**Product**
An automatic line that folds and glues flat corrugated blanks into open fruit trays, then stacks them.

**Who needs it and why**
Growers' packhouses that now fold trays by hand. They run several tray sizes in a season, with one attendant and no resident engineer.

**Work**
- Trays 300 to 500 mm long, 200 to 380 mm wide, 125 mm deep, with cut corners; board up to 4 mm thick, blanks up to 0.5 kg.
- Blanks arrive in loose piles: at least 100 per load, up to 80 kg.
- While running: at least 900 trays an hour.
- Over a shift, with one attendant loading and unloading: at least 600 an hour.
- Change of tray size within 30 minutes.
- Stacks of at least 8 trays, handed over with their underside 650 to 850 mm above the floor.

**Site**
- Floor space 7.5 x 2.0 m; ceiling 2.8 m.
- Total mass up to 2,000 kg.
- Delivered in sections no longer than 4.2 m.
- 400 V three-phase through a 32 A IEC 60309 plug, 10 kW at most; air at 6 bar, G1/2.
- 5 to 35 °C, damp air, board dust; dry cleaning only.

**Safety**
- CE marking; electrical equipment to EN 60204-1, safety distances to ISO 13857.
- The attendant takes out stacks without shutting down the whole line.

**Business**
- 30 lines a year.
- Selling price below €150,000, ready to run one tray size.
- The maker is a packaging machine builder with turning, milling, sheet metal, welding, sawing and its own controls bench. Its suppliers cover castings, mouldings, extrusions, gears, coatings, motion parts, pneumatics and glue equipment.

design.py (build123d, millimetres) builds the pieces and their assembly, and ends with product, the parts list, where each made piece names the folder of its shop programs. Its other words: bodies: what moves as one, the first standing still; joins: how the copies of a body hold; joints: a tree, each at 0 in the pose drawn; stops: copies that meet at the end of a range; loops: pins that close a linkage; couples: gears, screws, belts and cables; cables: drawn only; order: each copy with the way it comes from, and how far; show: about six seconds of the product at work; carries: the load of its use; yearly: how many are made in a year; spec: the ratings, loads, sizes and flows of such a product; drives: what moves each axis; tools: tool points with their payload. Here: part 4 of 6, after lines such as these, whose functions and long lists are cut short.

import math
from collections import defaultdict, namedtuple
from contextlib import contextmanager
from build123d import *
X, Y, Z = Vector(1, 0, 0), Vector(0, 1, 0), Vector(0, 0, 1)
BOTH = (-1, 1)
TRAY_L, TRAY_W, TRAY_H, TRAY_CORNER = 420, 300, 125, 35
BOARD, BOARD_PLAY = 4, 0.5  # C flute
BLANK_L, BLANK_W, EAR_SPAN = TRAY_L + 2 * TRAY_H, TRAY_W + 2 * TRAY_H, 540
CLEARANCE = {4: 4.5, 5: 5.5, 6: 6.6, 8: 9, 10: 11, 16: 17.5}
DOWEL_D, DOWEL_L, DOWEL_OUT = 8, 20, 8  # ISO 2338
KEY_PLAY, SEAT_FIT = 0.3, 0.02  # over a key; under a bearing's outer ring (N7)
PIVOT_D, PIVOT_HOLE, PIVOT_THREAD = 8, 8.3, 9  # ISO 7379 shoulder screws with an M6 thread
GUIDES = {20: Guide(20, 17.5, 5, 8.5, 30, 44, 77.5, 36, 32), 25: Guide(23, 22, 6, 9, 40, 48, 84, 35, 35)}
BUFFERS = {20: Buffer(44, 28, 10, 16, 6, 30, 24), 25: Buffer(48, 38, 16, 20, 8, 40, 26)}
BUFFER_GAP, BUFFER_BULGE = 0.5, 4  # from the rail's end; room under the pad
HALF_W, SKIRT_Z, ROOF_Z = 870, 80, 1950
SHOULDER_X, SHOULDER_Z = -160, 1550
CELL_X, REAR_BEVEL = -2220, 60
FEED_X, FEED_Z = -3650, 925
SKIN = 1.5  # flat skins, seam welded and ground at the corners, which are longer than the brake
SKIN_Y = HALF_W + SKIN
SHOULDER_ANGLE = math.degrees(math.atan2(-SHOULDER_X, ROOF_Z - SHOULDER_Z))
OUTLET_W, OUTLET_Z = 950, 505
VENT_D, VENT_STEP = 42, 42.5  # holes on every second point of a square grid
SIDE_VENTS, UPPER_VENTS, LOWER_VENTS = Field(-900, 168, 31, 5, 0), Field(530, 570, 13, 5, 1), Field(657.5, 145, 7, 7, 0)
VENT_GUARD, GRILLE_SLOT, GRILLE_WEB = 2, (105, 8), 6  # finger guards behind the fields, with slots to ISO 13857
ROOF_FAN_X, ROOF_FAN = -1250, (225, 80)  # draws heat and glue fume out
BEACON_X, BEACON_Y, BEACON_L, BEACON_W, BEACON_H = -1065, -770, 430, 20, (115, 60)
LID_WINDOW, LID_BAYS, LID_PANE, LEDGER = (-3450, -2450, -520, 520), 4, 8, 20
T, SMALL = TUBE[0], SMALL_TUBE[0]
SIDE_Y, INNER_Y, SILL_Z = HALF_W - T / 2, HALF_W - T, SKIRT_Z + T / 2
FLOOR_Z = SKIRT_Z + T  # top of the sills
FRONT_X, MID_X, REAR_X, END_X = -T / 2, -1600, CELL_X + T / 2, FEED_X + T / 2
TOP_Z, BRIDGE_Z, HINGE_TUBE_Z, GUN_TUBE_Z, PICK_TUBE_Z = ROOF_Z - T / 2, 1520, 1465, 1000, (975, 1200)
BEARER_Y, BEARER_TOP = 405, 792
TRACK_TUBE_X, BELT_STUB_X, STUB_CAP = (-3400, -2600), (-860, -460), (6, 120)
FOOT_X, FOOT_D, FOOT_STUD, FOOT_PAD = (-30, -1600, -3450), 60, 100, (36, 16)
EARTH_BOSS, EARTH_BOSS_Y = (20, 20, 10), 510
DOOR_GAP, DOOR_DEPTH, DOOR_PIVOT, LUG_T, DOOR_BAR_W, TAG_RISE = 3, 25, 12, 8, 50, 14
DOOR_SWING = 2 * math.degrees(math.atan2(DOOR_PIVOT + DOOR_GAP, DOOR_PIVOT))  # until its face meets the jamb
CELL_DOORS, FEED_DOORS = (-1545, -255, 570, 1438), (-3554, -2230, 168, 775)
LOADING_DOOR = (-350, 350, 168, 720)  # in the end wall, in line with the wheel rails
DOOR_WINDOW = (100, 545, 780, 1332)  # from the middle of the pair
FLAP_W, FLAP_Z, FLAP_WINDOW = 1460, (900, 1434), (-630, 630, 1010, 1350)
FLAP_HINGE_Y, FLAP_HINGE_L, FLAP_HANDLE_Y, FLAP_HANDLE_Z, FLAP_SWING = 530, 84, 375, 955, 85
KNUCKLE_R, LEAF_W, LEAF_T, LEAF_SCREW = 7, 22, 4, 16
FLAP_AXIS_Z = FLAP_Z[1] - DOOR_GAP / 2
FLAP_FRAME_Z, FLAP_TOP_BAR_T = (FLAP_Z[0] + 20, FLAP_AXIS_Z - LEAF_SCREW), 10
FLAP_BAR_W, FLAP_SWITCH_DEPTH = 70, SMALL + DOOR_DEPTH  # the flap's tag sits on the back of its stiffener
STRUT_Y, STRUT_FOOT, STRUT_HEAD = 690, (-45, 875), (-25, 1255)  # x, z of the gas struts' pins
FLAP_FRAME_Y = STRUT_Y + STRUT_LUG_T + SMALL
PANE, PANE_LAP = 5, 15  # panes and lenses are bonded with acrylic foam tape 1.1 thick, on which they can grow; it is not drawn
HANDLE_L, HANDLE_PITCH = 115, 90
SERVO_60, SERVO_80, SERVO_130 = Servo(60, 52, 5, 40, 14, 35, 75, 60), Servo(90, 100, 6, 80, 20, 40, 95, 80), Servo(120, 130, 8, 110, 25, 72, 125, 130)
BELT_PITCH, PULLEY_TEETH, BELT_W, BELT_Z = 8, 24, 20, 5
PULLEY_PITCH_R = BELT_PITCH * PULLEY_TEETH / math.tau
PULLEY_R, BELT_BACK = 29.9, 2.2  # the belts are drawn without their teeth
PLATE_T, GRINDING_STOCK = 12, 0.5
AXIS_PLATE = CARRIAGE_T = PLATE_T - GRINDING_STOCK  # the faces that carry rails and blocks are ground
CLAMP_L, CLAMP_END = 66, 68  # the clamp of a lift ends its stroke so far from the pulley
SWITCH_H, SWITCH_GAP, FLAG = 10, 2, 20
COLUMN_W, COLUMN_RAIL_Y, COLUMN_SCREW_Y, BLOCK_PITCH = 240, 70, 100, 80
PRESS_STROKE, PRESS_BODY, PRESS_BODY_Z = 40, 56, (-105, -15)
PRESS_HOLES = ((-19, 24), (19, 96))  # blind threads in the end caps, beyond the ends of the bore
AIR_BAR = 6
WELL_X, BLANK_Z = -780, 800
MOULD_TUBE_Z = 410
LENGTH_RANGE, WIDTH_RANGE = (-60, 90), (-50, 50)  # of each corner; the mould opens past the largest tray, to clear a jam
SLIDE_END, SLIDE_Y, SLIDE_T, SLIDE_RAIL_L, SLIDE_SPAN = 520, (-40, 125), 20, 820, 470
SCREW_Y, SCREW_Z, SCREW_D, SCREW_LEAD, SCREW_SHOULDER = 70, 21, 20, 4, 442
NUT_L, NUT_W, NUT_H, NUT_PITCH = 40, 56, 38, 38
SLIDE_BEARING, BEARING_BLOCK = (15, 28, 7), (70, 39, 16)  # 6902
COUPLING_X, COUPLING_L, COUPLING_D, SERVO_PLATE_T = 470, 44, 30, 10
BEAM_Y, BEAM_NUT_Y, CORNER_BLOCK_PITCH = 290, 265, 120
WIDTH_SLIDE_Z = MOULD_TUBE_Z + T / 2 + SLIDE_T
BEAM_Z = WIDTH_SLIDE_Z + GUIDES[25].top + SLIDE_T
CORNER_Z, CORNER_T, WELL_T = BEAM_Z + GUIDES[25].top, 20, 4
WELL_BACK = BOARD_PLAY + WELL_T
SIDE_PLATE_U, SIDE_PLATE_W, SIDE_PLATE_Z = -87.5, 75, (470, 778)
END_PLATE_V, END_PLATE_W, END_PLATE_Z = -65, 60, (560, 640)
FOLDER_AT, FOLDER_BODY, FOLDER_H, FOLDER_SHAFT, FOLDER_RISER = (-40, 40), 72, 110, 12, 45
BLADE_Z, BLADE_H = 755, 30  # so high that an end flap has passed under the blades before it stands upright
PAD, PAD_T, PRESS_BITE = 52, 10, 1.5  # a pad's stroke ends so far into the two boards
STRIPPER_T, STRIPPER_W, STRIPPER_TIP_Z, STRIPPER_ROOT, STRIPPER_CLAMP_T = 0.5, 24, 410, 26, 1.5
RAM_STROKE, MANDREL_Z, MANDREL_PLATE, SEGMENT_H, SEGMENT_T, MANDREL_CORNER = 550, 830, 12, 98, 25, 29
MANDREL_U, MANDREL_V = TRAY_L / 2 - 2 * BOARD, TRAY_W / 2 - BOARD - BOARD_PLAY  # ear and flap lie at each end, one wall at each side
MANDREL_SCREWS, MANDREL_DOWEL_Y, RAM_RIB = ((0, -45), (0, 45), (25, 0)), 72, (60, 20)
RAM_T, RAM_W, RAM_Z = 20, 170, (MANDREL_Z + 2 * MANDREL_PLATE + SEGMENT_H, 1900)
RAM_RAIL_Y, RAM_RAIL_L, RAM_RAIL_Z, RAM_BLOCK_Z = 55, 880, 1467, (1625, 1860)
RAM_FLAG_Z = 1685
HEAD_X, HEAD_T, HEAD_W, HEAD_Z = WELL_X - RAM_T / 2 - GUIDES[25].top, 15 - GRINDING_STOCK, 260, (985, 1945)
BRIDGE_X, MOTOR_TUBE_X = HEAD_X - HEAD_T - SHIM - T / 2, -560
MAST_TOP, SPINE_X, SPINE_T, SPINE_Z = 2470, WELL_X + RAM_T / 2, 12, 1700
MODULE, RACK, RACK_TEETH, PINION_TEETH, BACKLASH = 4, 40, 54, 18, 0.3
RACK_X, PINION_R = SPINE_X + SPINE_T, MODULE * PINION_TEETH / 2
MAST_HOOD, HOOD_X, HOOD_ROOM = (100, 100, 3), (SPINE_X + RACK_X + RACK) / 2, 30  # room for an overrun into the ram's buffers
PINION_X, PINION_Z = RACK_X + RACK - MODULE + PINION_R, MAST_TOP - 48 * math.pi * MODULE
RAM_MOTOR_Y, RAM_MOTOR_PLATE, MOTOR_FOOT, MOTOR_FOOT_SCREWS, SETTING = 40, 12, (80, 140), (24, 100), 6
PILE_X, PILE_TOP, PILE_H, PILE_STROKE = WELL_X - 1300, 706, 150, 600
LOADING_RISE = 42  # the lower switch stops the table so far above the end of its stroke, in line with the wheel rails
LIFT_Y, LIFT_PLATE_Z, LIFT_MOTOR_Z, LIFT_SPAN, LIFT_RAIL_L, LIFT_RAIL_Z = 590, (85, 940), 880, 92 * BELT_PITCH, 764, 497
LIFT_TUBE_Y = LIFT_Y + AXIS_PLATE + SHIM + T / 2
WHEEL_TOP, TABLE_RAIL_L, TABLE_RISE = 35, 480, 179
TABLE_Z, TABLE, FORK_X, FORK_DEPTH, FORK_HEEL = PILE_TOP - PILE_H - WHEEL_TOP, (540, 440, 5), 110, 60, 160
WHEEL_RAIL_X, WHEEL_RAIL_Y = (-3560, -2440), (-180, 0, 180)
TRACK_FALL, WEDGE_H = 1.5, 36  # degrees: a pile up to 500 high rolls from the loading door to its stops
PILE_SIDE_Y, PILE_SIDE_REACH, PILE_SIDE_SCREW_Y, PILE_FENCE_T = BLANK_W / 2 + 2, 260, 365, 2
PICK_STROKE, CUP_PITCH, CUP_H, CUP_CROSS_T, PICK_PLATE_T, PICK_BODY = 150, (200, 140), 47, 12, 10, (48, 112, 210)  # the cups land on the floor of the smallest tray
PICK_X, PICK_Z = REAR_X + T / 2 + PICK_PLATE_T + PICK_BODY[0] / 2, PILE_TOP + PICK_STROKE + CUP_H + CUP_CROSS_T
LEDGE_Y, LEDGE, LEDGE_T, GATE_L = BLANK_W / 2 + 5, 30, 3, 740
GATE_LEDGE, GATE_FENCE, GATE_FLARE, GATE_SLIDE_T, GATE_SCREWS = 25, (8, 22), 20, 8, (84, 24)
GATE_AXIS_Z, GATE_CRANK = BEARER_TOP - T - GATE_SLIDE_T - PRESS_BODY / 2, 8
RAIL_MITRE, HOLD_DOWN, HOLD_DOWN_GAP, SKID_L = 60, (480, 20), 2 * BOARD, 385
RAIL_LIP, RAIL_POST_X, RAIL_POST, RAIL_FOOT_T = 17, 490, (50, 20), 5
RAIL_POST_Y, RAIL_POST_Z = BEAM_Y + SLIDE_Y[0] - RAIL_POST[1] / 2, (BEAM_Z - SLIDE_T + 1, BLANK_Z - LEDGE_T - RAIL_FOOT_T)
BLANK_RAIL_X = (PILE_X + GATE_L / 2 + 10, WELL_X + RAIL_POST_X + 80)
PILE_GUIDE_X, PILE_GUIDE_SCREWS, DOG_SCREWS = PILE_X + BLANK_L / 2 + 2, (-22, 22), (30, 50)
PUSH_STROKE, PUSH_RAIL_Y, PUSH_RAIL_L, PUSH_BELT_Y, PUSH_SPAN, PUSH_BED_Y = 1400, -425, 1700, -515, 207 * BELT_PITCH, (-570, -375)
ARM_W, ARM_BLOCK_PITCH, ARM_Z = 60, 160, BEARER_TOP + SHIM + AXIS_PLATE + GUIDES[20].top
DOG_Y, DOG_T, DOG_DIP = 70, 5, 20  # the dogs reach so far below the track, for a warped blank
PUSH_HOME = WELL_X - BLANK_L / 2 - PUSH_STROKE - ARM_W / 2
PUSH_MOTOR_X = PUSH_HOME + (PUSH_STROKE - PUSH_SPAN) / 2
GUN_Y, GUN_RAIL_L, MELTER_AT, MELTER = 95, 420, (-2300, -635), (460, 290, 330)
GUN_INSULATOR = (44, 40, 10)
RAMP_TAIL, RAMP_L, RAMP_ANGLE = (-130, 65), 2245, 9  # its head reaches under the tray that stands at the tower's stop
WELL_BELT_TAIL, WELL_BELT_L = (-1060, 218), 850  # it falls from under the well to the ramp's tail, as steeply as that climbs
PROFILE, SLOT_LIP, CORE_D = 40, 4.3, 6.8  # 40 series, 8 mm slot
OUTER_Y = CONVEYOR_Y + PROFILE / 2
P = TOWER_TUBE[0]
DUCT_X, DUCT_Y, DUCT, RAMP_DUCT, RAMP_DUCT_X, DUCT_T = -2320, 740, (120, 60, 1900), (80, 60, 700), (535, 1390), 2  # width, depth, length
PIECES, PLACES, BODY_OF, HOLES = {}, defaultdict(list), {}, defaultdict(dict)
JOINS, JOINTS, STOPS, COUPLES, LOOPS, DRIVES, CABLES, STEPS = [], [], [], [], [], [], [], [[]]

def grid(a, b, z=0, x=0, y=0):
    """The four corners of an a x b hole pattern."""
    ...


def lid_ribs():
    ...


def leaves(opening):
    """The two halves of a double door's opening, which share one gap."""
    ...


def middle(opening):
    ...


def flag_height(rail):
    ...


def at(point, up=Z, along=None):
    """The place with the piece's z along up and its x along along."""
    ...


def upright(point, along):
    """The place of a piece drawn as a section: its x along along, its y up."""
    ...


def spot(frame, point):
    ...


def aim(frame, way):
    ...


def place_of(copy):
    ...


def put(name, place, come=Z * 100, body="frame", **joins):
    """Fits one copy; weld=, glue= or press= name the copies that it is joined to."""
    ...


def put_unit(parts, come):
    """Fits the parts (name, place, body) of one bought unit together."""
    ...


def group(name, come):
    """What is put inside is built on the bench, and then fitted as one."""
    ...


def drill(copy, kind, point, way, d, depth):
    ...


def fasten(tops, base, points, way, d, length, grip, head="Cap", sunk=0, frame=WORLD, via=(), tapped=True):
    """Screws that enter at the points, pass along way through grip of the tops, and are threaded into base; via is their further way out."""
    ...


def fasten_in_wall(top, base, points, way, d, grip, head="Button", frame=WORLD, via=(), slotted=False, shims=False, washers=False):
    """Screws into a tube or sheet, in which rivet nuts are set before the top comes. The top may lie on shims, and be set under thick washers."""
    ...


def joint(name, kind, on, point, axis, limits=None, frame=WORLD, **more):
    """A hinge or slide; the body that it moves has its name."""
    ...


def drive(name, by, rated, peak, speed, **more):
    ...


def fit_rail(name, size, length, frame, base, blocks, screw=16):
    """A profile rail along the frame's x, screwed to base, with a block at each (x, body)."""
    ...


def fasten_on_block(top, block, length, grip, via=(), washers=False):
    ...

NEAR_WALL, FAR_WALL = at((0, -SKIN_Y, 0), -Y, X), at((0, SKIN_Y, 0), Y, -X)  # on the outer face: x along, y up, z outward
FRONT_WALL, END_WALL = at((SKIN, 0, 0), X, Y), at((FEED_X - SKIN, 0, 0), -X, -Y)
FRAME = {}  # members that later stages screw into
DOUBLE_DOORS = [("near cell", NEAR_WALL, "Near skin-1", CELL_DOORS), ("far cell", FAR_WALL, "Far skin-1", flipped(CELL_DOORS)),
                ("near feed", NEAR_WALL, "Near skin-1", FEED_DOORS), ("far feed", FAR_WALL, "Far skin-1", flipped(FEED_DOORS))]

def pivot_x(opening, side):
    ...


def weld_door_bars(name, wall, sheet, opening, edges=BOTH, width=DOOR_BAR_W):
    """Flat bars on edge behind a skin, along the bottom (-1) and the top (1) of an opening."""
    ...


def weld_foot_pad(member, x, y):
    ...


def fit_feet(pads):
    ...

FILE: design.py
def weld_cell():
    def across(name, x, z, onto, come=Z * 65):
        return put(name, at((x, -INNER_Y, z), Y), come, weld=onto)

    def pair(name, x, z, up, onto, come, along=None):
        return [put(name, at((x, side * SIDE_Y, z), up, along), come if come is not None else Y * side * 80, weld=[p[side > 0] for p in onto]) for side in BOTH]

    near_sill = put("Sill", at((FEED_X, -SIDE_Y, SILL_Z), X))
    floor = [across(name, x, SILL_Z, [near_sill]) for name, xs in (("Cross tube", [END_X]), ("Track tube", TRACK_TUBE_X), ("Guide tube", [MID_X])) for x in xs]
    sills = [near_sill, put("Sill", at((FEED_X, SIDE_Y, SILL_Z), X), Y * 80, weld=floor)]
    lift_sill = put("Lift sill", at((TRACK_TUBE_X[1] + T / 2, LIFT_TUBE_Y, SILL_Z), X), weld=floor[2:4])
    put("Duct stub", at((DUCT_X + T / 2, LIFT_TUBE_Y + T / 2, SILL_Z), Y), weld=[lift_sill, sills[1]])
    for side in BOTH:
        for way, x, member in zip((1, -1), (TRACK_TUBE_X[1], MID_X), floor[2:4]):
            put("Guide stub", upright((x + way * T / 2, side * PILE_SIDE_SCREW_Y, SILL_Z), Y * way), weld=[member])
    for y in WHEEL_RAIL_Y:
        put("Track wedge", upright((WHEEL_RAIL_X[0], y + PLATE_T / 2, FLOOR_Z), X), weld=floor[1:3])
    put("Earth boss", at((END_X, EARTH_BOSS_Y, FLOOR_Z)), weld=floor[:1])
    for x, toward in zip(BELT_STUB_X, (Z, -X)):
        for side, sill in zip(BOTH, sills):
            stub = put("Belt stub", at((x, side * INNER_Y, SILL_Z), -Y * side, X * side), weld=[sill])
            put("Stub cap", at(Vector(x, side * (OUTER_Y + STUB_CAP[0] / 2), SILL_Z) - toward * T / 2, toward, Y), weld=[stub])
    FRAME["cell pads"] = [weld_foot_pad(sills[side > 0], x, side * SIDE_Y) for side in BOTH for x in FOOT_X]
    front, mid, rear, end = (pair(name, x, FLOOR_Z, Z, [sills], Z * 80) for name, x in (("Front post", FRONT_X), ("Cell post", MID_X), ("Cell post", REAR_X), ("End post", END_X)))

    low_rails = pair("Side rail", MID_X + T / 2, MOULD_TUBE_Z, X, [front, mid], None)
    for side in BOTH:
        across("Mould tube", WELL_X + side * SLIDE_SPAN, MOULD_TUBE_Z, low_rails)
    header = put("Outlet header", at((-SMALL / 2, -INNER_Y, OUTLET_Z + SMALL / 2), Y), X * 50, weld=front)
    jambs = [put("Outlet jamb", at((-SMALL / 2, side * (OUTLET_W + SMALL) / 2, SKIRT_Z)), X * 50, weld=[header]) for side in BOTH]
    level = BEARER_TOP - T / 2
    end_tube, mid_tube, front_tube = across("Inlet tube", END_X, level, end), across("Guide tube", MID_X, level - T, mid), across("Cross tube", FRONT_X, level + T, front)
    for side in BOTH:
        bearer = put("Feed bearer", at((END_X + T / 2, side * BEARER_Y, level), X), weld=[end_tube, mid_tube])
        put("Well bearer", at((MID_X, side * BEARER_Y, level), X), -Y * side * 80, weld=[bearer, mid_tube, front_tube])
        put("Frame strut lug", at((STRUT_FOOT[0], side * STRUT_Y, BEARER_TOP + T), Y * side, Z), weld=[front_tube])
    put("Lift bearer", at((END_X + T / 2, LIFT_TUBE_Y, level), X), weld=[end_tube, mid_tube])
    lid_rails = pair("Lid rail", FEED_X, FEED_Z - T / 2, X, [end, rear], Z * 80)
    lid_tubes = [across("Cover tube", x, FEED_Z - T / 2, lid_rails) for x in (END_X, CELL_X - T / 2)]
    for side, rail in zip(BOTH, lid_rails):
        put("Lid ledger", at((LID_WINDOW[0] - P, side * (INNER_Y - LEDGER / 2), FEED_Z - P - LEDGER / 2), X), weld=[rail])
    across("Gun tube", MID_X, GUN_TUBE_Z, mid)
    pick_tubes = [across("Pick tube", REAR_X, z, rear) for z in PICK_TUBE_Z]
    hinge_tube = across("Hinge tube", FRONT_X, HINGE_TUBE_Z, front)
    high_rails = pair("Side rail", MID_X + T / 2, BRIDGE_Z, X, [front, mid], None)
    across("Bridge tube", BRIDGE_X, BRIDGE_Z, high_rails)

    lean = math.radians(SHOULDER_ANGLE)
    slope, normal = Vector(-math.sin(lean), 0, math.cos(lean)), Vector(math.cos(lean), 0, math.sin(lean))
    struts = pair("Shoulder strut", -T / 2 / math.cos(lean), SHOULDER_Z, slope, [front], Z * 80, normal)
    roof_rails = pair("Roof rail", REAR_X, TOP_Z, X, [struts, mid, rear], Z * 80, Z)
    roof_tubes = [across("Cover tube", x, TOP_Z, roof_rails) for x in (CELL_X + REAR_BEVEL + T / 2, SHOULDER_X - T / 2)]
    across("Bridge tube", BRIDGE_X, TOP_Z, roof_rails)
    across("Motor tube", MOTOR_TUBE_X, TOP_Z, roof_rails)
    FRAME.update(lid=(lid_rails, lid_tubes), roof=(roof_rails, roof_tubes))

    # The skins are stitch welded to the frame from inside
    for k, (name, y) in enumerate((("Near skin", -HALF_W), ("Far skin", SKIN_Y))):
        with group(name.lower(), Y * y / 10):
            sheet = put(name, at((0, y, 0), -Y, X), weld=[p[k] for p in (sills, front, mid, rear, end, lid_rails, roof_rails)])
            for (doors, wall, _, opening), kind in zip(DOUBLE_DOORS[k::2], ("Cell door bar", "Feed door bar")):
                FRAME[doors] = weld_door_bars(kind, wall, sheet, opening)
    with group("front skin", X * 80):
        sheet = put("Front skin", FRONT_WALL * Pos(0, 0, -SKIN), weld=[*front, hinge_tube, front_tube, header, *jambs])
        weld_door_bars("Flap bar", FRONT_WALL, sheet, (*FLAP_WINDOW[:2], *FLAP_Z), [-1], FLAP_BAR_W)
    with group("end skin", -X * 80):
        sheet = put("End skin", END_WALL * Pos(0, 0, -SKIN), weld=[*end, floor[0], end_tube])
        FRAME["loading door"] = weld_door_bars("Loading door bar", END_WALL, sheet, LOADING_DOOR)
    put("Rear skin", at((CELL_X, 0, FEED_Z), -X, -Y), -X * 80, weld=[*rear, pick_tubes[1]])
    put("Shoulder skin", at((0, 0, SHOULDER_Z), normal, Y), normal * 80, weld=struts)
    put("Bevel skin", at((CELL_X, 0, ROOF_Z - REAR_BEVEL), (Z - X).normalized(), -Y), (Z - X) * 60, weld=roof_rails)


def line_cell():
    fit_feet(FRAME["cell pads"])
    guards = [("Side vent guard", SIDE_VENTS, NEAR_WALL, "Near skin-1", 1), ("Side vent guard", SIDE_VENTS, FAR_WALL, "Far skin-1", -1)]
    guards += [(name, field, FRONT_WALL, "Front skin-1", side) for name, field in (("Upper vent guard", UPPER_VENTS), ("Lower vent guard", LOWER_VENTS)) for side in BOTH]
    for name, field, wall, sheet, side in guards:
        come = [-X * 4, -Y * side * field.middle, -X * 70, -Z * 330, X * 200] if field == UPPER_VENTS else aim(wall, -Z * 70)
        put(name, wall * Pos(side * field.middle, field.bottom + (field.rows - 1) * VENT_STEP / 2, -SKIN - VENT_GUARD), come, glue=[sheet])  # acrylic tape


def fit_door_pins(leaf, wall, opening, side, lugs, past=(), hole=PIVOT_HOLE):
    """Two shoulder screws pass the door's flanges from inside; a washer under each takes up the gap.
    They come down from above, past the given points."""
    for lug, z, way in zip(lugs, opening[2:], (Y, -Y)):
        place = wall * at((pivot_x(opening, side), z, -DOOR_PIVOT), way)
        drill(leaf, "plain", spot(place, Z * DOOR_GAP), aim(place, Z), hole, SKIN)
        drill(lug, "tap", place.position, aim(place, -Z), 6, PIVOT_THREAD)
        put("Door washer", place, aim(wall, Z * 30))
        moves = [aim(place, Z * 50), aim(wall, -Z * 60), aim(wall, -X * side * 100)]
        for point in past:
            moves.append(Vector(point) - sum(moves, place.position))
        put("Door pin", place, [*moves, Z * 2000])


def fit_door_switch(shelf, wall, x, z, depth):
    place = wall * at((x, z, -depth), Y, X)
    switch = put("Door switch", place, [Z * 30, aim(wall, Z * 100)])
    fasten([switch], shelf, [(side * 22, 12, 22) for side in BOTH], -Z, 4, 20, 22, sunk=8, frame=place)
    return switch


def fit_handle(leaf, place):
    handle = put("Handle", place, aim(place, Z * 30), BODY_OF[leaf])
    fasten([leaf], handle, [(side * HANDLE_PITCH / 2, 0, -SKIN) for side in BOTH], Z, 4, 8, SKIN, "Button", frame=place)


def hang_door(name, body, wall, sheet, opening, side, lugs, switch, handle=False, window=None, past=()):
    """A door hinged at its side edge, which opens outward."""
    x, z = middle(opening)
    with group(body, aim(wall, Z * 100)):
        leaf = put(name, wall * Pos(x, z, 0), body=body)
        put("Door tag", wall * Pos(opening[side < 0] + side * 19, opening[2] + TAG_RISE, -DOOR_DEPTH), aim(wall, -Z * 30), body, glue=[leaf])
        if window:
            put("Door pane", wall * Pos(*window, -SKIN - PANE), aim(wall, -Z * 50), body, glue=[leaf])
        if handle:
            fit_handle(leaf, wall * at((opening[side < 0] + side * 42, z, 0), Z, -Y * side))
    fit_door_pins(leaf, wall, opening, side, lugs, past)
    joint(body, "hinge", "frame", (pivot_x(opening, side), z, -DOOR_PIVOT), Y * side, [0, round(DOOR_SWING - 0.1, 1)], wall)  # the switch's magnet keeps it shut
    STOPS.extend([{"joint": body, "at": 0, "between": [leaf, switch]}, {"joint": body, "at": round(DOOR_SWING - 0.1, 1), "between": [leaf, sheet]}])


def hang_flap():
    switch = fit_door_switch("Flap bar-1", FRONT_WALL, 0, FLAP_Z[0], FLAP_SWITCH_DEPTH)
    with group("flap", X * 100):
        flap = put("Flap", FRONT_WALL * Pos(0, 0, -SKIN), body="flap")
        low = put("Flap stiffener", at((-SMALL / 2, -FLAP_FRAME_Y, FLAP_FRAME_Z[0]), Y), -X * 50, "flap", weld=[flap])
        high = put("Flap top bar", at((-FLAP_TOP_BAR_T / 2, -FLAP_FRAME_Y, FLAP_FRAME_Z[1]), Y), -X * 50, "flap", weld=[flap])
        stiles = [put("Flap stile", at((-SMALL / 2, side * (FLAP_FRAME_Y - SMALL / 2), FLAP_FRAME_Z[0] + SMALL / 2)), -X * 50, "flap", weld=[flap, low, high]) for side in BOTH]
        lugs = [put("Flap strut lug", at((0, side * STRUT_Y, STRUT_HEAD[1]), Y * side, -X), -X * 50, "flap", weld=[stile]) for side, stile in zip(BOTH, stiles)]
        tag = put("Door tag", FRONT_WALL * Pos(0, FLAP_Z[0] + TAG_RISE, -FLAP_SWITCH_DEPTH), -X * 50, "flap", glue=[low])
        put("Flap pane", FRONT_WALL * Pos(*middle(FLAP_WINDOW), -SKIN - PANE), -X * 60, "flap", glue=[flap])
        for side in BOTH:
            fit_handle(flap, FRONT_WALL * Pos(side * FLAP_HANDLE_Y, FLAP_HANDLE_Z, 0))
    for side in BOTH:
        place = FRONT_WALL * Pos(side * FLAP_HINGE_Y, FLAP_AXIS_Z, 0)
        fixed, moving = put_unit([("Fixed leaf", place), ("Flap leaf", place, "flap")], X * 40)
        fasten([fixed, "Front skin-1"], "Hinge tube-1", [(s * 30, LEAF_SCREW, LEAF_T) for s in BOTH], -Z, 4, 10, LEAF_T + SKIN, "Button", frame=place)
        fasten([moving, flap], high, [(s * 30, -LEAF_SCREW, LEAF_T) for s in BOTH], -Z, 4, 12, LEAF_T + SKIN, "Button", frame=place)
    joint("flap", "hinge", "frame", (SKIN + KNUCKLE_R + 1, 0, FLAP_AXIS_Z), -Y, [0, FLAP_SWING], holds_by=["Strut tube-1", "Strut rod-1"])
    STOPS.append({"joint": "flap", "at": 0, "between": [tag, switch]})
    for k, side in enumerate(BOTH, 1):
        foot, head = (Vector(x, side * (STRUT_Y - 2.5), z) for x, z in (STRUT_FOOT, STRUT_HEAD))
        line, come = (head - foot).normalized(), [-Y * side * 25, -X * 300, Z * 1200]
        put_unit([("Strut rod", at(foot, Y, line), f"strut rod {k}"), ("Strut tube", at(head, Y, -line), f"strut tube {k}")], come)
        for lug, eye in ((f"Frame strut lug-{k}", foot), (lugs[k - 1], head)):
            drill(lug, "tap", eye + Y * side * 2.5, Y * side, 6, PIVOT_THREAD)
            put("Door pin", at(eye + Y * side * 2.5, -Y * side), come, BODY_OF[lug])
        joint(f"strut rod {k}", "hinge", "frame", foot, Y)
        joint(f"strut tube {k}", "slide", f"strut rod {k}", foot, line, [0, 180])
        LOOPS.append({"between": [f"strut tube {k}", "flap"], "at": head, "axis": Y})


def screw_down_cover(cover, members, z):
    rails, tubes = members
    x0, x1 = (place_of(member).position.X for member in tubes)
    for side, rail in zip(BOTH, rails):
        fasten_in_wall(cover, rail, [(x0 + (x1 - x0) * k / 4, side * SIDE_Y, z) for k in range(5)], -Z, 6, SKIN)
    for x, member in zip((x0, x1), tubes):
        fasten_in_wall(cover, member, [(x, side * SIDE_Y / 3, z) for side in BOTH], -Z, 6, SKIN)


def close_cell():
    for name, wall, sheet, opening in DOUBLE_DOORS:
        switch = fit_door_switch(FRAME[name][0], wall, middle(opening)[0], opening[2], DOOR_DEPTH)
        for hand, side, leaf in zip(("Left", "Right"), BOTH, leaves(opening)):
            reach, z = middle(DOOR_WINDOW)
            window = (middle(opening)[0] + side * reach, z) if "cell" in name else None
            past = [(END_X + 100, spot(wall, -Z * 72).Y, BEARER_TOP)] if "feed" in name else []
            hang_door(f"{hand} {name.split()[1]} door", f"{name} door {hand.lower()}", wall, sheet, leaf, side, FRAME[name], switch, side > 0, window, past)
    hang_flap()
    switch = fit_door_switch(FRAME["loading door"][0], END_WALL, LOADING_DOOR[1] - 34, LOADING_DOOR[2], DOOR_DEPTH)
    hang_door("Loading door", "loading door", END_WALL, "End skin-1", LOADING_DOOR, -1, FRAME["loading door"], switch, True)
    with group("feed lid", Z * 100):
        lid = put("Feed lid", at((0, 0, FEED_Z)))
        for x in lid_ribs():
            put("Lid rib", at((x, 5 - INNER_Y, FEED_Z - P / 2), Y), -Z * 30, weld=[lid])
        put("Lid pane", at((*middle(LID_WINDOW), FEED_Z + SKIN)), Z * 30, glue=[lid])
    screw_down_cover(lid, FRAME["lid"], FEED_Z + SKIN)
    with group("roof", Z * 600):
        roof = put("Roof", at((0, 0, ROOF_Z)))
        hood = put("Mast hood", at((HOOD_X, 0, ROOF_Z + SKIN)), weld=[roof])
        put("Hood cap", at((HOOD_X, 0, MAST_TOP + HOOD_ROOM)), weld=[hood])
        put("Beacon lens", at((BEACON_X, BEACON_Y + BEACON_W / 2, ROOF_Z + SKIN), -Y), glue=[roof])
        put("Lamp module", at((BEACON_X, BEACON_Y, ROOF_Z), -Z), -Z * 30, glue=[roof])
        fan = put("Roof fan", at((ROOF_FAN_X, 0, ROOF_Z), -Z), -Z * 30)
        fasten([roof], fan, grid(ROOF_FAN[0] - 25, ROOF_FAN[0] - 25, ROOF_Z + SKIN, ROOF_FAN_X), -Z, 4, 12, SKIN, "Button")
    screw_down_cover(roof, FRAME["roof"], ROOF_Z + SKIN)


# ---- Shared drive trains


def piston_force(bore):
    return AIR_BAR / 10 * math.pi * bore**2 / 4


def fit_gearmotor(name, size, place, mount, thickness, turning, length, key_turn=0, via=()):
    """Screws a gearmotor to the back of its mount; its output belongs to the turning body."""
    case, output = put_unit([(f"{name} motor", place, BODY_OF[mount]), (f"{name} output", place * Rot(0, 0, key_turn), turning)], [aim(place, -Z * (size.shaft_l + 5)), *via])
    pitch = size.circle / math.sqrt(2)
    fasten([mount], case, grid(pitch, pitch, thickness), -Z, size.screw, length, thickness, "Button", frame=place)
    return [case, output]


def fit_buffers(name, rail, base, frame, length):
    """One at each end of a rail that lies along the frame's x."""
    size = BUFFERS[rail]
    for turn in (180, 0):
        place = frame * Rot(0, 0, turn) * Pos((length + size.back) / 2 + BUFFER_GAP + size.pad, 0, 0)
        points = [(0, side * size.pitch / 2, size.h) for side in BOTH]
        fasten([put(name, place, aim(frame, Z * 30))], base, points, -Z, size.screw, size.screw_l, size.h, sunk=size.screw + 0.5, frame=place)


def fit_flag(carriage, rail, place):
    """The steel block under a carriage that its limit switches sense; the place's z points at them."""
    flag, height = put(f"Flag {rail}", place, aim(place, Z * 30), BODY_OF[carriage]), flag_height(rail)
    fasten([flag], carriage, [(0, 0, height)], -Z, 6, height + 7, height, "Flat", frame=place)


def fit_limit_switch(base, place):
    switch = put("Limit switch", place, aim(place, Z * 15), BODY_OF[base])
    fasten([switch], base, [(side * 9, 0, SWITCH_H) for side in BOTH], -Z, 4, 16, SWITCH_H, "Flat", frame=place)
    drill(base, "plain", place.position, aim(place, -Z), CLEARANCE[6], 20)  # for its lead


def fit_belt_drive(name, axis, frame, base, span, clamp_at, motor_turn=0, via=()):
    """Gearmotor behind the base, pulley at the frame's origin, idler at +x, and a clamp on one run at (x, side)."""
    pulley_body, idler_body, out = f"{axis} pulley", f"{axis} idler", aim(frame, Z * 40)
    motor = fit_gearmotor(name, SERVO_80, frame * Pos(0, 0, -AXIS_PLATE) * Rot(0, 0, motor_turn), base, AXIS_PLATE, pulley_body, 20, -motor_turn, via)
    pulley = put("Drive pulley", frame, out, pulley_body)
    fasten([], pulley, [(0, PULLEY_R, 15)], -Y, 5, 16, 0, "Set", PULLEY_R - 16 - SERVO_80.shaft / 2, frame)
    sleeve, idler = put_unit([("Idler sleeve", frame * Pos(span, 0, 0)), ("Idler pulley", frame * Pos(span, 0, 0), idler_body)], out)
    fasten([sleeve], base, [(span, 0, 28)], -Z, 10, 25, 28, sunk=13, frame=frame)
    belt = put(f"{name} belt", frame * Pos(0, 0, BELT_Z), "wound")  # laid slack over the flanges, then tensioned
    x, side = clamp_at
    clamp = put("Belt clamp", frame * Pos(x, side * (PULLEY_R + BELT_BACK / 2), 0), out, axis)
    joint(pulley_body, "hinge", "frame", (0, 0, 0), Z, frame=frame)
    joint(idler_body, "hinge", "frame", (span, 0, 15), Z, frame=frame)
    forward = aim(frame, X).dot(next(j["axis"] for j in JOINTS if j["name"] == axis))
    COUPLES.append({"follows": pulley_body, "drive": axis, "ratio": -side * forward * math.degrees(1 / PULLEY_PITCH_R), "between": [pulley, clamp], "belt": belt})
    COUPLES.append({"follows": idler_body, "drive": pulley_body, "between": [idler, pulley], "belt": belt})
    return motor, clamp


def fit_lift_guides(name, length, centre, frame, base, seats, stroke):
    """The two rails of a lift column with their buffers, and its two limit switches."""
    blocks = []
    for side, x in zip(BOTH, (CLAMP_END, CLAMP_END + stroke)):
        track = frame * Pos(centre, side * COLUMN_RAIL_Y, 0)
        blocks += fit_rail(name, 20, length, track, base, seats)
        fit_buffers("End buffer", 20, base, track, length)
        fit_limit_switch(base, frame * Pos(x, 0, 0))
    return blocks


def fasten_carriage(carriage, blocks, clamp, t=CARRIAGE_T):
    for block in blocks:
        fasten_on_block(carriage, block, 18, t)
    fasten([carriage], clamp, [(0, side * 9, GUIDES[20].top + t) for side in BOTH], -Z, 5, 25, t, frame=place_of(clamp))


# ---- Forming well and ram


def build_slide(name, frame, body, movers, block_xs, nut_x):
    """A bed with one rail and a twin screw, which moves the two movers evenly apart along the frame's x."""
    turning, axis, out = f"{name} screw", frame * at((0, SCREW_Y, SCREW_Z), X), aim(frame, X)
    bed = put("Slide bed", frame * Pos(0, 0, -SLIDE_T), body=body)
    blocks = fit_rail("Slide rail", 25, SLIDE_RAIL_L, frame, bed, [(side * x, mover) for side, mover in zip(BOTH, movers) for x in block_xs], 25)
    with group(turning, Z * 60):
        screw, *nuts = put_unit([("Twin screw", axis, turning), ("Left hand nut", axis * Pos(0, 0, -nut_x), movers[0]), ("Right hand nut", axis * Pos(0, 0, nut_x), movers[1])], Z)
        housings = []
        for side in BOTH:
            seat = frame * at((side * SCREW_SHOULDER, SCREW_Y, SCREW_Z), X * side, Y * side)
            inner, outer = put_unit([("Screw bearing inner", seat, turning), ("Screw bearing outer", seat, body)], out * side * 60)
            JOINS.append([inner, screw, "press"])
            housings.append(put("Bearing block", seat * at((0, 0, BEARING_BLOCK[2]), -Z, -X), out * side * 60, body, press=[outer]))
    for side, housing in zip(BOTH, housings):
        points = [(side * (SCREW_SHOULDER + BEARING_BLOCK[2] / 2), SCREW_Y + s * 25, BEARING_BLOCK[1]) for s in BOTH]
        fasten([housing], bed, points, -Z, 6, 45, BEARING_BLOCK[1], sunk=6.5, frame=frame)
    coupling = put("Coupling", axis * Pos(0, 0, COUPLING_X), out * 60, turning)
    with group(f"{name} motor", out * 50):
        mount = put("Servo plate", axis * Pos(0, 0, SLIDE_END), body=body)
        motor = fit_gearmotor("Mould", SERVO_60, axis * at((0, 0, SLIDE_END + SERVO_PLATE_T), -Z, Y), mount, SERVO_PLATE_T, turning, 20)
    fasten([mount], bed, [(SLIDE_END + SERVO_PLATE_T, SCREW_Y + s * 41, -SLIDE_T / 2) for s in BOTH], -X, 6, 25, SERVO_PLATE_T, frame=frame)
    fasten([], coupling, [(0, COUPLING_D / 2, COUPLING_X + z) for z in (9, COUPLING_L - 9)], -Y, 5, 8, 0, "Set", frame=axis)
    joint(turning, "hinge", body, (0, 0, 0), Z, frame=axis)
    return dict(bed=bed, blocks=blocks, nuts=nuts, screw=screw, motor=motor, turning=turning)


def couple_slide(slide, leader, lead_side, follower=None):
    """The screw turns with the leader's nut, and moves the other nut as far the other way."""
    turn = -360 / SCREW_LEAD
    COUPLES.append({"follows": slide["turning"], "drive": leader, "ratio": turn, "between": [slide["screw"], slide["nuts"][lead_side]], "unit": True})
    if follower:
        COUPLES.append({"follows": follower, "drive": slide["turning"], "ratio": 1 / turn, "between": [slide["nuts"][1 - lead_side], slide["screw"]], "unit": True})


def fit_press_cylinder(name, place, base, way, grip, screw, head, out=0):
    """A guided cylinder that hangs under base on screws from above; its yoke is drawn out by out."""
    case, yoke = put_unit([("Press cylinder", place, BODY_OF[base]), ("Press yoke", place * Pos(0, 0, out), name)], -Z * 30)
    points = [spot(place, (0, 0, -back)) + way * across + Z * (PRESS_BODY / 2 + grip) for across, back in PRESS_HOLES]
    fasten([base], case, points, -Z, 6, screw, grip, head)
    joint(name, "slide", BODY_OF[base], (0, 0, 0), Z, [-out, PRESS_STROKE - out], place)
    drive(name, [case, yoke], piston_force(40), piston_force(40), 300)
    return yoke


def build_corner(label, body, sx, sy):
    """Carrier, two well plates, stripper, ear folder and press of one corner."""
    out_u, out_v, folder, press = X * sx, Y * sy, f"folder {label}", f"press {label}"

    def point(u, v, z):
        return Vector(WELL_X + sx * (TRAY_L / 2 + u), sy * (TRAY_W / 2 + v), z)

    mid_z, top_z = CORNER_Z + CORNER_T / 2, CORNER_Z + CORNER_T
    carrier = put("Corner carrier", at(point(0, 0, mid_z), Z * sx * sy, out_u), body=body)
    (u, v), head = FOLDER_AT, at(point(*FOLDER_AT, top_z + FOLDER_RISER + FOLDER_H), Z, out_v)
    riser = put("Folder riser", at(point(u, v, top_z)), out_v * 80, body)
    actuator = put_unit([("Folder actuator", head, body), ("Folder shaft", head, folder)], out_v * 80)
    fasten([carrier, riser], actuator[0], [point(*p) for p in grid(36, 36, CORNER_Z, u, v)], Z, 6, 75, CORNER_T + FOLDER_RISER)
    blade = put("Ear blade", at(point(u, v, BLADE_Z), Z * sx * sy, out_v), Z * 32, folder)
    fasten([], blade, [point(u, v - 14, BLADE_Z)], out_v, 5, 8, 0, "Set")
    joint(folder, "hinge", body, point(u, v, BLADE_Z), -Z * sx * sy, [0, 90])  # open to shut
    drive(folder, actuator, 8, 8, 450)

    with group(f"side plate {label}", -out_v * 40):
        side_plate = put("Well side plate", upright(point(SIDE_PLATE_U, BOARD_PLAY, SIDE_PLATE_Z[0]), out_v), body=body)
        stripper = put("Stripper", upright(point(SIDE_PLATE_U, WELL_BACK, SIDE_PLATE_Z[0]), out_v), out_v * 30, body)
        clamp, grip = put("Stripper clamp", at(point(SIDE_PLATE_U, WELL_BACK + STRIPPER_T, SIDE_PLATE_Z[0]), out_v, Z), out_v * 30, body), STRIPPER_T + STRIPPER_CLAMP_T
        fasten([clamp, stripper], side_plate, [point(SIDE_PLATE_U, WELL_BACK + grip, SIDE_PLATE_Z[0] + z) for z in (9, 20)], -out_v, 4, 6, grip, "Button")
    fasten([side_plate], carrier, [point(SIDE_PLATE_U + s * 18, BOARD_PLAY, mid_z) for s in BOTH], out_v, 4, 16, WELL_T, "Flat")
    end_plate = put("Well end plate", upright(point(BOARD_PLAY, END_PLATE_V, END_PLATE_Z[0]), out_u), -out_u * 30, body)
    fasten([end_plate], carrier, [point(BOARD_PLAY, END_PLATE_V + s * 16, mid_z) for s in BOTH], out_u, 4, 16, WELL_T, "Flat")

    face, axis_z = PRESS_STROKE - PRESS_BITE, CORNER_Z - PRESS_BODY / 2
    place = at(point(face + PAD_T, END_PLATE_V, axis_z), -out_u, -Y * sx)
    yoke = fit_press_cylinder(press, place, carrier, out_v, CORNER_T, 30, "Cap")
    pad = put("Press pad", place, -out_u * 25, press)
    fasten([pad], yoke, [(s * 17, 0, PAD_T) for s in BOTH], -Z, 5, 16, PAD_T, "Flat", frame=place)
    return carrier


def build_mould():
    beams = ("mould width near", "mould width")
    thrust = 0.64 * 10 * 0.9 * math.tau * 0.3 / (SCREW_LEAD / 1000)  # 0.64 N m, 10:1, screw efficiency 0.3
    cross, reach = [], TRAY_L / 2 + FOLDER_AT[0]
    for k, side in enumerate(BOTH, 1):
        frame = at((WELL_X + side * SLIDE_SPAN, 0, WIDTH_SLIDE_Z), Z, Y * side)
        with group(f"width slide {k}", [Z * 160, -X * side * 200, -Y * 1700]):
            slide = build_slide(f"width {k}", frame, "frame", beams[::side], [BEAM_Y], BEAM_NUT_Y)
        points = [p for s in BOTH for p in grid(GUIDES[25].along, GUIDES[25].across, 0, s * SLIDE_SPAN)[::3]]
        fasten_in_wall(slide["bed"], f"Mould tube-{k}", points, -Z, 6, SLIDE_T, "Cap", frame)
        cross.append(slide)
    for sy, beam in zip(BOTH, beams):
        joint(beam, "slide", "frame", (WELL_X, sy * BEAM_Y, BEAM_Z), Y * sy, WIDTH_RANGE)
    couple_slide(cross[1], beams[1], 1, beams[0])
    couple_slide(cross[0], beams[1], 0)
    drive(beams[1], cross[1]["motor"], thrust, 2 * thrust, 15)  # the other slide has its own servo, geared to this one in the controller

    for sy, beam, where in zip(BOTH, beams, ("near", "far")):
        corners, frame = (f"mould length {where} rear", f"mould length {where}"), at((WELL_X, sy * BEAM_Y, BEAM_Z), Z, X * sy)
        with group(f"{where} beam", [Z * 100, -X * (110 + sy * 90), Y * sy * 750]):
            slide = build_slide(f"length {where}", frame, beam, corners[::sy], [reach + s * CORNER_BLOCK_PITCH / 2 for s in BOTH], reach)
        for sx, under in zip(BOTH, cross):
            fasten_on_block(slide["bed"], under["blocks"][sx * sy > 0], 30, SLIDE_T, [Z * 50, -X * sx * 100, Z * 1400], washers=True)
            points = [(WELL_X + sx * (SLIDE_SPAN - SCREW_Y) + s * NUT_PITCH / 2, sy * BEAM_NUT_Y, BEAM_Z) for s in BOTH]
            fasten([slide["bed"]], under["nuts"][sx * sy > 0], points, -Z, 6, 30, SLIDE_T)
        for sx, corner, end in zip(BOTH, corners, ("rear", "front")):
            x = WELL_X + sx * reach
            joint(corner, "slide", beam, (x, sy * BEAM_Y, CORNER_Z), X * sx, LENGTH_RANGE)
            with group(f"{where} {end} corner", [Z * 30, -Y * sy * 40, Z * 420, Y * sy * 950]):
                carrier = build_corner(f"{where} {end}", corner, sx, sy)
            for block in slide["blocks"]:
                if BODY_OF[block] == corner:
                    fasten_on_block(carrier, block, 30, CORNER_T, washers=True)
            points = [(x, sy * (BEAM_Y + SCREW_Y) + s * NUT_PITCH / 2, CORNER_Z + CORNER_T) for s in BOTH]
            fasten([carrier], slide["nuts"][sx * sy > 0], points, -Z, 6, 30, CORNER_T)
        couple_slide(slide, corners[1], sy > 0, corners[0])
        drive(corners[1], slide["motor"], thrust, 2 * thrust, 15)

def build_ram():
    head = at((HEAD_X, 0, 0), X, Z)  # x up, z out of the head plate
    mount = at((PINION_X, RAM_MOTOR_Y, PINION_Z), -Y, X)
    seat = at((MOTOR_TUBE_X, RAM_MOTOR_Y - RAM_MOTOR_PLATE / 2, ROOF_Z - T - PLATE_T))
    with group("ram motor bracket", [-X * 85, Z * 300]):
        cheek = put("Ram motor plate", mount)
        foot = put("Ram motor foot", seat, weld=[cheek])
    fasten_in_wall(foot, "Motor tube-1", grid(*MOTOR_FOOT_SCREWS), Z, 8, PLATE_T, "Cap", seat, [X * 120, Z * 300], slotted=True, washers=True)
    motor = fit_gearmotor("Ram", SERVO_130, mount, cheek, RAM_MOTOR_PLATE, "ram pinion", 25, via=[Z * 200])
    with group("ram head", [X * 5, Z * 1050]):
        base = put("Head plate", at((HEAD_X - HEAD_T, 0, HEAD_Z[0]), X))
        blocks = [b for side in BOTH for b in fit_rail("Ram rail", 25, RAM_RAIL_L, head * Pos(RAM_RAIL_Z, side * RAM_RAIL_Y, 0), base, [(z - RAM_RAIL_Z, "mandrel") for z in RAM_BLOCK_Z], 25)]
        for side in BOTH:
            fit_buffers("Ram buffer", 25, base, head * Pos(RAM_RAIL_Z, side * RAM_RAIL_Y, 0), RAM_RAIL_L)
        for z in (RAM_FLAG_Z - RAM_STROKE, RAM_FLAG_Z):
            fit_limit_switch(base, head * Pos(z, 0, 0))
        with group("ram", X * 60):
            ram = put("Ram", at((WELL_X - RAM_T / 2, 0, RAM_Z[0]), X), body="mandrel")
            fit_flag(ram, 25, at((WELL_X - RAM_T / 2, 0, RAM_FLAG_Z), -X))
            rib = put("Ram rib", at((SPINE_X + RAM_RIB[0] / 2, 0, RAM_Z[0])), X * 40, "mandrel")
            fasten([ram], rib, [(SPINE_X - RAM_T, 0, RAM_Z[0] + 50 + 160 * k) for k in range(5)], X, 8, 35, RAM_T)
            dowels = [Vector(WELL_X, side * MANDREL_DOWEL_Y, RAM_Z[0]) for side in BOTH]
            for point in dowels:
                drill(ram, "ream", point, Z, DOWEL_D - SEAT_FIT, DOWEL_L - DOWEL_OUT + 3)
                put("Dowel", at(point - Z * DOWEL_OUT), -Z * 30, "mandrel", press=[ram])
            spine = put("Rack spine", at((SPINE_X + SPINE_T / 2, 0, SPINE_Z)), X * 40, "mandrel")
            fasten([spine], ram, [(RACK_X, 0, SPINE_Z + z) for z in (20, 60)], -X, 8, 30, SPINE_T)
            rack = put("Rack", at((RACK_X, 0, MAST_TOP)), X * 40, "mandrel")
            fasten([ram, spine], rack, [(SPINE_X - RAM_T, 0, RAM_Z[1] - z) for z in (25, 85)], X, 8, 45, RAM_T + SPINE_T)
            fasten([spine], rack, [(SPINE_X, 0, MAST_TOP - 40 - 160 * k) for k in range(4)], X, 8, 25, SPINE_T, "Button")
        for block in blocks:
            fasten_on_block(ram, block, 30, RAM_T, washers=True)
    for k, z in enumerate((BRIDGE_Z, TOP_Z), 1):
        fasten_in_wall(base, f"Bridge tube-{k}", grid(24, HEAD_W - 40, 0, z), -Z, 8, HEAD_T, "Cap", head, shims=True, washers=True)  # set with the mandrel centred in the well
    level = GUN_TUBE_Z + T / 2
    with group("head stay", [-X * 80, Z * 1000]):
        stay = put("Head stay", at((MID_X, 0, level)))
        cleat = put("Stay cleat", at((HEAD_X - HEAD_T - PLATE_T / 2, 0, level + PLATE_T)), weld=[stay])
    fasten([cleat], base, [(HEAD_X - HEAD_T - PLATE_T, side * 10, level + PLATE_T + 22) for side in BOTH], X, 6, 25, PLATE_T)
    fasten_in_wall(stay, "Gun tube-1", [(MID_X + side * 12, 0, level + PLATE_T) for side in BOTH], -Z, 8, PLATE_T, "Cap", slotted=True, washers=True)

    with group("mandrel", [-Z * (DOWEL_OUT + 2), -Y * 1100]):
        sole = put("Mandrel sole", at((WELL_X, 0, MANDREL_Z)), body="mandrel")
        corners = grid(2 * MANDREL_U - MANDREL_CORNER, 2 * MANDREL_V - MANDREL_CORNER, MANDREL_Z + MANDREL_PLATE)
        segments = [put("Mandrel corner", at((WELL_X + u, v, z), Z, Vector(math.copysign(1, u), math.copysign(1, v), 0)), body="mandrel") for u, v, z in corners]
        top = put("Mandrel top", at((WELL_X, 0, RAM_Z[0] - MANDREL_PLATE)), body="mandrel")
        for segment in segments:
            points = [(-SEGMENT_T / 2, s * 16, SEGMENT_H + MANDREL_PLATE) for s in BOTH]
            fasten([top, segment], sole, points, -Z, 8, 120, SEGMENT_H + MANDREL_PLATE, frame=place_of(segment))
    drill(top, "ream", dowels[0], -Z, DOWEL_D + SEAT_FIT, MANDREL_PLATE + 2)
    points = [Vector(WELL_X + x, y, RAM_Z[0] - MANDREL_PLATE) for x, y in MANDREL_SCREWS]
    for point in points:
        drill(sole, "plain", point - Z * SEGMENT_H, -Z, 20, MANDREL_PLATE)  # way for the screw and its driver
    fasten([top], ram, points[:2], Z, 8, 30, MANDREL_PLATE)
    fasten([top], rib, points[2:], Z, 8, 30, MANDREL_PLATE)

    pinion = put("Pinion", mount * Pos(0, 0, RAM_MOTOR_Y), [-Y * 70, Z * 200], "ram pinion")
    fasten([], pinion, [(0, SERVO_130.shaft / 2 + 10, RAM_MOTOR_Y + RACK / 2 + 6)], -Y, 5, 10, 0, "Set", frame=mount)
    joint("mandrel", "slide", "frame", (WELL_X, 0, RAM_BLOCK_Z[0]), Z, [-RAM_STROKE, 0])
    joint("ram pinion", "hinge", "frame", (PINION_X, RAM_MOTOR_Y, PINION_Z), Y)
    COUPLES.append({"follows": "ram pinion", "drive": "mandrel", "ratio": math.degrees(1 / PINION_R), "between": [pinion, rack], "unit": True})
    drive("mandrel", motor, 23000 / PINION_R, 69000 / PINION_R, 1500, brake=True)  # 4.8 N m x 5, three times that at the peak


# ---- Feeder


def build_pile_lift():
    frame, under, clamp_x = at((PILE_X, LIFT_Y, LIFT_MOTOR_Z), -Y, -Z), TABLE_Z - TABLE[2], CLAMP_END + TABLE_RISE  # x runs down the column
    joint("pile lift", "slide", "frame", (PILE_X, LIFT_Y, TABLE_Z), Z, [TABLE_RISE - PILE_STROKE, TABLE_RISE])
    with group("pile column", [X * 120, -Y * 5, Z * 1900]):
        base = put("Pile column", frame * Pos(0, 0, -AXIS_PLATE))
        motor, clamp = fit_belt_drive("Pile", "pile lift", frame, base, LIFT_SPAN, (clamp_x, 1), 90)
        seats = [(LIFT_RAIL_Z - TABLE_Z - 57 - k * BLOCK_PITCH, "pile lift") for k in range(2)]
        blocks = fit_lift_guides("Pile rail", LIFT_RAIL_L, LIFT_MOTOR_Z - LIFT_RAIL_Z, frame, base, seats, PILE_STROKE - LOADING_RISE)
    for member, z in (("Lift sill-1", SILL_Z), ("Lift bearer-1", BEARER_TOP - T / 2)):
        fasten_in_wall(base, member, grid(24, 2 * COLUMN_SCREW_Y, 0, LIFT_MOTOR_Z - z), -Z, 8, AXIS_PLATE, "Cap", frame, [-Y * 30, X * 120, Z * 1900], shims=True)
    for side in BOTH:
        guide = put("Pile guide", upright((PILE_GUIDE_X, side * DOG_Y, FLOOR_Z), X), [-X * 120, Z * 1900])
        for k, z in enumerate((FLOOR_Z + WELL_T, BEARER_TOP - T + WELL_T), 1):
            fasten_in_wall(guide, f"Guide tube-{k}", [(MID_X, side * DOG_Y + y, z) for y in PILE_GUIDE_SCREWS], -Z, 6, WELL_T, via=[X * 120, Z * 1900], slotted=True)
    face = LIFT_Y - GUIDES[20].top
    with group("pile table", [-Y * 130, -X * 700, -Y * 1400]):
        carriage = put("Pile carriage", at((PILE_X, face, under), -Y, X), body="pile lift")
        forks = [put("Pile fork", upright((PILE_X + side * FORK_X + PLATE_T / 2, face - CARRIAGE_T, under), -Y), -Y * 50, "pile lift", weld=[carriage]) for side in BOTH]
        table = put("Pile table", at((PILE_X, 0, under)), Z * 30, "pile lift", weld=forks)
        for y in WHEEL_RAIL_Y:
            rail = put("Table wheel rail", at((PILE_X - TABLE[0] / 2, y, TABLE_Z)), body="pile lift")
            fasten([rail], table, [(x, 0, 2) for x in (80, TABLE_RAIL_L - 80)], -Z, 6, 10, 2, "Button", frame=place_of(rail))
        fit_flag(carriage, 20, frame * at((clamp_x, 0, GUIDES[20].top), -Z))
    fasten_carriage(carriage, blocks, clamp)
    drive("pile lift", motor, 1400, 80000 / PULLEY_PITCH_R, 100, brake=True)  # rated by the belt's working pull


def build_pile_track():
    """Wheel rails and fences lead the pile from the loading door onto the table; side guides keep it in the middle as it rises."""
    for k, (side, end) in enumerate(((side, end) for side in BOTH for end in BOTH), 1):
        x, way_out = spot(place_of(f"Guide stub-{k}"), Z * PILE_SIDE_REACH).X, [X * end * 160, -Y * side * 110, Z * 1900]
        guide = put("Pile side guide", upright((x, side * PILE_SIDE_Y, FLOOR_Z), Y * side), way_out)
        fasten_in_wall(guide, f"Guide stub-{k}", [(x, side * PILE_SIDE_SCREW_Y, FLOOR_Z + LEDGE_T)], -Z, 6, LEDGE_T, via=way_out, slotted=True)
        fasten_in_wall(guide, f"Feed bearer-{1 + (side > 0)}", [(x, side * BEARER_Y, BEARER_TOP - T - LEDGE_T)], Z, 6, LEDGE_T, via=way_out, slotted=True)
    for side in BOTH:
        fence = put("Pile fence", upright((sum(TRACK_TUBE_X) / 2, side * PILE_SIDE_Y, FLOOR_Z), Y * side), [Z * 60, -Y * side * 110, Z * 900])
        for k, x in enumerate(TRACK_TUBE_X, 1):
            fasten_in_wall(fence, f"Track tube-{k}", [(x, side * PILE_SIDE_SCREW_Y, FLOOR_Z + PILE_FENCE_T)], -Z, 6, PILE_FENCE_T, slotted=True)
    for k, y in enumerate(WHEEL_RAIL_Y, 1):
        rail = put("Wheel rail", at((WHEEL_RAIL_X[0], y, FLOOR_Z + WEDGE_H)) * Rot(0, TRACK_FALL, 0))
        fasten([rail], f"Track wedge-{k}", [(x, 0, 2) for x in (160, 880)], -Z, 6, 12, 2, "Button", frame=place_of(rail))


def build_pick():
    face = REAR_X + T / 2 + PICK_PLATE_T
    base = put("Pick plate", at((face - PICK_PLATE_T, 0, PICK_TUBE_Z[0]), X), [X * 100, Z * 1100])
    for k, z in enumerate(PICK_TUBE_Z, 1):
        fasten_in_wall(base, f"Pick tube-{k}", [(face, side * 73, z) for side in BOTH], -X, 8, PICK_PLATE_T, "Cap", via=[X * 100, Z * 1100])
    with group("pick head", [X * 120, Z * 1200]):
        cylinder = put_unit([("Pick cylinder", at((PICK_X, 0, PICK_Z))), ("Pick yoke", at((PICK_X, 0, PICK_Z)), "pick")], Z)
        cross = put("Cup cross", at((PILE_X, 0, PICK_Z - CUP_CROSS_T)), -Z * 30, "pick")
        fasten([cross], cylinder[1], grid(28, 44, PICK_Z - CUP_CROSS_T, PICK_X), Z, 6, 20, CUP_CROSS_T)
        for point in grid(*CUP_PITCH, PILE_TOP + PICK_STROKE, PILE_X):
            drill(cross, "tap", Vector(point) + Z * CUP_H, Z, 10, CUP_CROSS_T)
            put("Suction cup", at(point), -Z * 30, "pick")
    fasten([cylinder[0]], base, grid(47, 130, PICK_BODY[0], 0, 130), -Z, 6, 55, PICK_BODY[0], frame=at((face, 0, PICK_Z), X))
    joint("pick", "slide", "frame", (PICK_X, 0, PICK_Z), Z, [-PICK_STROKE, 0])
    drive("pick", cylinder, piston_force(32) - piston_force(16), piston_force(32), 600, brake=True)


def build_blank_track():
    skid = put("Centre skid", upright((MID_X, PLATE_T / 2, BEARER_TOP - T), X), [Z * 20, X * 90, Y * 50, Z * 1300])
    fasten(["Guide tube-2"], skid, [(MID_X + side * 14, 0, BEARER_TOP - 2 * T) for side in BOTH], Z, 6, 75, T, via=[X * 120, Y * 50, Z * 1500])
    for side, where in zip(BOTH, ("near", "far")):
        name, out = f"gate {where}", Y * side
        place, under = at((PILE_X, side * (LEDGE_Y + GATE_CRANK + PRESS_STROKE), GATE_AXIS_Z), -out, X * side), BEARER_TOP - T - GATE_SLIDE_T
        with group(f"{name} cylinder", [-Z * 2, -out * 220, X * 240, Z * 1400]):
            slide = put("Gate slide", at((PILE_X, side * BEARER_Y, under), Z, out))
            yoke = fit_press_cylinder(name, place, slide, X, GATE_SLIDE_T, 20, "Flat", PRESS_STROKE)
        fasten_in_wall(slide, f"Feed bearer-{1 + (side > 0)}", grid(*GATE_SCREWS, under, PILE_X, side * BEARER_Y), Z, 8, GATE_SLIDE_T, via=[-out * 200, X * 240, Z * 1400], slotted=True)
        with group(name, [-out * 40, -X * 950, Z * 300]):
            gate = put("Gate", upright((PILE_X, side * (LEDGE_Y - LEDGE_T), BLANK_Z), out), body=name)
            put("Gate ledge", at((PILE_X - GATE_L / 2, side * (LEDGE_Y - LEDGE_T - GATE_LEDGE / 2), BLANK_Z - LEDGE_T / 2), X), -out * 30, name, weld=[gate])
        fasten([gate], yoke, grid(34, 26, PRESS_STROKE + LEDGE_T), -Z, 4, 10, LEDGE_T, "Flat", frame=place)

        bed, xs, posts = f"Slide bed-{3 + (side > 0)}", [WELL_X + end * RAIL_POST_X for end in BOTH], []
        beam = BODY_OF[bed]
        for x in xs:
            posts.append(put("Rail post", at((x, side * RAIL_POST_Y, RAIL_POST_Z[0]), Z, X * side), Z * 1500, beam))
            fasten(posts[-1:], bed, [(x + s * 15, side * (RAIL_POST_Y - RAIL_POST[1] / 2), BEAM_Z - SLIDE_T / 2) for s in BOTH], out, 6, 30, RAIL_POST[1], via=[Z * 1500])
        with group(f"blank rail {where}", [Z * 120, X * 1900]):
            rail = put("Blank rail", upright((BLANK_RAIL_X[side > 0], side * LEDGE_Y, BLANK_Z - LEDGE_T), -out), body=beam)
            feet = [put("Rail foot", at((x, side * RAIL_POST_Y, RAIL_POST_Z[1]), Z, X * side), -Z * 20, beam, weld=[rail]) for x in xs]
            put("Hold down", upright((BLANK_RAIL_X[0], side * (LEDGE_Y - LEDGE_T - HOLD_DOWN[1] / 2), BLANK_Z + HOLD_DOWN_GAP), X), -out * 30, beam, weld=[rail])
            stop = put("Blank stop", upright((WELL_X + EAR_SPAN / 2 + 15 * (side < 0), side * LEDGE_Y, BLANK_Z), out), Z * 30, beam)
            fasten([], stop, [(23, 10, 7.5)], -X, 5, 25, 0, sunk=-2, frame=place_of(stop))
        for foot, post in zip(feet, posts):
            fasten([foot], post, [(s * 14, 0, RAIL_FOOT_T) for s in BOTH], -Z, 6, 16, RAIL_FOOT_T, "Flat", frame=place_of(foot))


def build_pusher():
    bed_z = ARM_Z - GUIDES[20].top
    frame = at((PUSH_MOTOR_X, PUSH_BELT_Y, bed_z))
    joint("pusher", "slide", "frame", (PUSH_HOME, PUSH_RAIL_Y, ARM_Z), X, [0, PUSH_STROKE])
    with group("pusher bed", [Z * 10, X * 800, Z * 105, X * 2000]):
        bed = put("Pusher bed", frame * Pos(0, 0, -AXIS_PLATE))
        track = frame * Pos(PUSH_SPAN / 2, PUSH_RAIL_Y - PUSH_BELT_Y, 0)
        blocks = fit_rail("Pusher rail", 20, PUSH_RAIL_L, track, bed, [((side * ARM_BLOCK_PITCH - PUSH_STROKE) / 2, "pusher") for side in BOTH])
        fit_buffers("End buffer", 20, bed, track, PUSH_RAIL_L)
        for side in BOTH:
            fit_limit_switch(bed, frame * Pos((PUSH_SPAN + side * PUSH_STROKE) / 2, 0, 0))
    for member, xs in (("Feed bearer-1", (-2680, -2330, -1720)), ("Well bearer-1", (-1480, -1140))):
        fasten_in_wall(bed, member, [(x, 13 - BEARER_Y, bed_z) for x in xs], -Z, 8, AXIS_PLATE, "Cap", via=[X * 330, Z * 1200], shims=True)
    motor, clamp = fit_belt_drive("Pusher", "pusher", frame, bed, PUSH_SPAN, (PUSH_HOME - PUSH_MOTOR_X, 1), 180, [-Z * 55, -Y * 500])
    with group("pusher arm", Z * 200):
        arm = put("Pusher arm", at((PUSH_HOME, PUSH_RAIL_Y, ARM_Z)), body="pusher")
        fit_flag(arm, 20, at((PUSH_HOME, PUSH_BELT_Y, ARM_Z), -Z))
        for side in BOTH:
            dog = put("Pusher dog", at((PUSH_HOME + ARM_W / 2, side * DOG_Y, ARM_Z), -Y, -X), -Z * 30, "pusher")
            fasten([], arm, [(x, DOG_T, 0) for x in DOG_SCREWS], -Y, 5, 16, DOG_T, "Button", frame=place_of(dog))
    fasten_carriage(arm, blocks, clamp, PLATE_T)
    drive("pusher", motor, 11500 / PULLEY_PITCH_R, 34500 / PULLEY_PITCH_R, 2000)  # 2.4 N m x 5


def build_gluing():
    face = MID_X + T / 2 + PROFILE
    rail = put_profile("Gun rail", at((face - PROFILE / 2, -GUN_RAIL_L / 2, GUN_TUBE_Z), Y), GUN_RAIL_L, X * 60)
    fasten_in_wall(rail, "Gun tube-1", [(face, side * (GUN_RAIL_L - PROFILE) / 2, GUN_TUBE_Z) for side in BOTH], -X, 8, PROFILE)
    for side in BOTH:
        insulator, grip = put("Gun insulator", at((face, side * GUN_Y, GUN_TUBE_Z), X), X * 60), GUN_INSULATOR[2] + 40
        gun = put("Glue gun", at((face + GUN_INSULATOR[2], side * GUN_Y, GUN_TUBE_Z)), X * 60)
        fasten_in_slot([gun, insulator], rail, [(face + grip, side * GUN_Y + s * 12, GUN_TUBE_Z) for s in BOTH], -X, 60, grip)
    x, y = MELTER_AT
    shelf = put("Melter shelf", upright(((MID_X + TRACK_TUBE_X[1]) / 2, y, FLOOR_Z), Y), [Z * 40, -X * 800, -Y * 500])
    for member, tube_x in (("Track tube-2", TRACK_TUBE_X[1]), ("Guide tube-1", MID_X)):
        fasten_in_wall(shelf, member, [(tube_x, y + s * 110, FLOOR_Z + 3) for s in BOTH], -Z, 6, 3, via=[Z * 50, X * (middle(FEED_DOORS)[0] - tube_x), -Y * 400])
    melter = put("Melter", at((x, y, FLOOR_Z + 3)), [Z * 45, -X * 700, -Y * 500])
    fasten_in_wall(melter, shelf, grid(MELTER[0] + 28, MELTER[1] - 40, FLOOR_Z + 7, x, y), -Z, 6, 4, via=[Z * 380, -X * 800, -Y * 500])


# ---- Conveyors

RAMP = at((RAMP_TAIL[0], 0, RAMP_TAIL[1])) * Rot(0, -RAMP_ANGLE, 0)
WELL_BELT = at((WELL_BELT_TAIL[0], 0, WELL_BELT_TAIL[1])) * Rot(0, RAMP_ANGLE, 0)
NUT_STEPS = {}
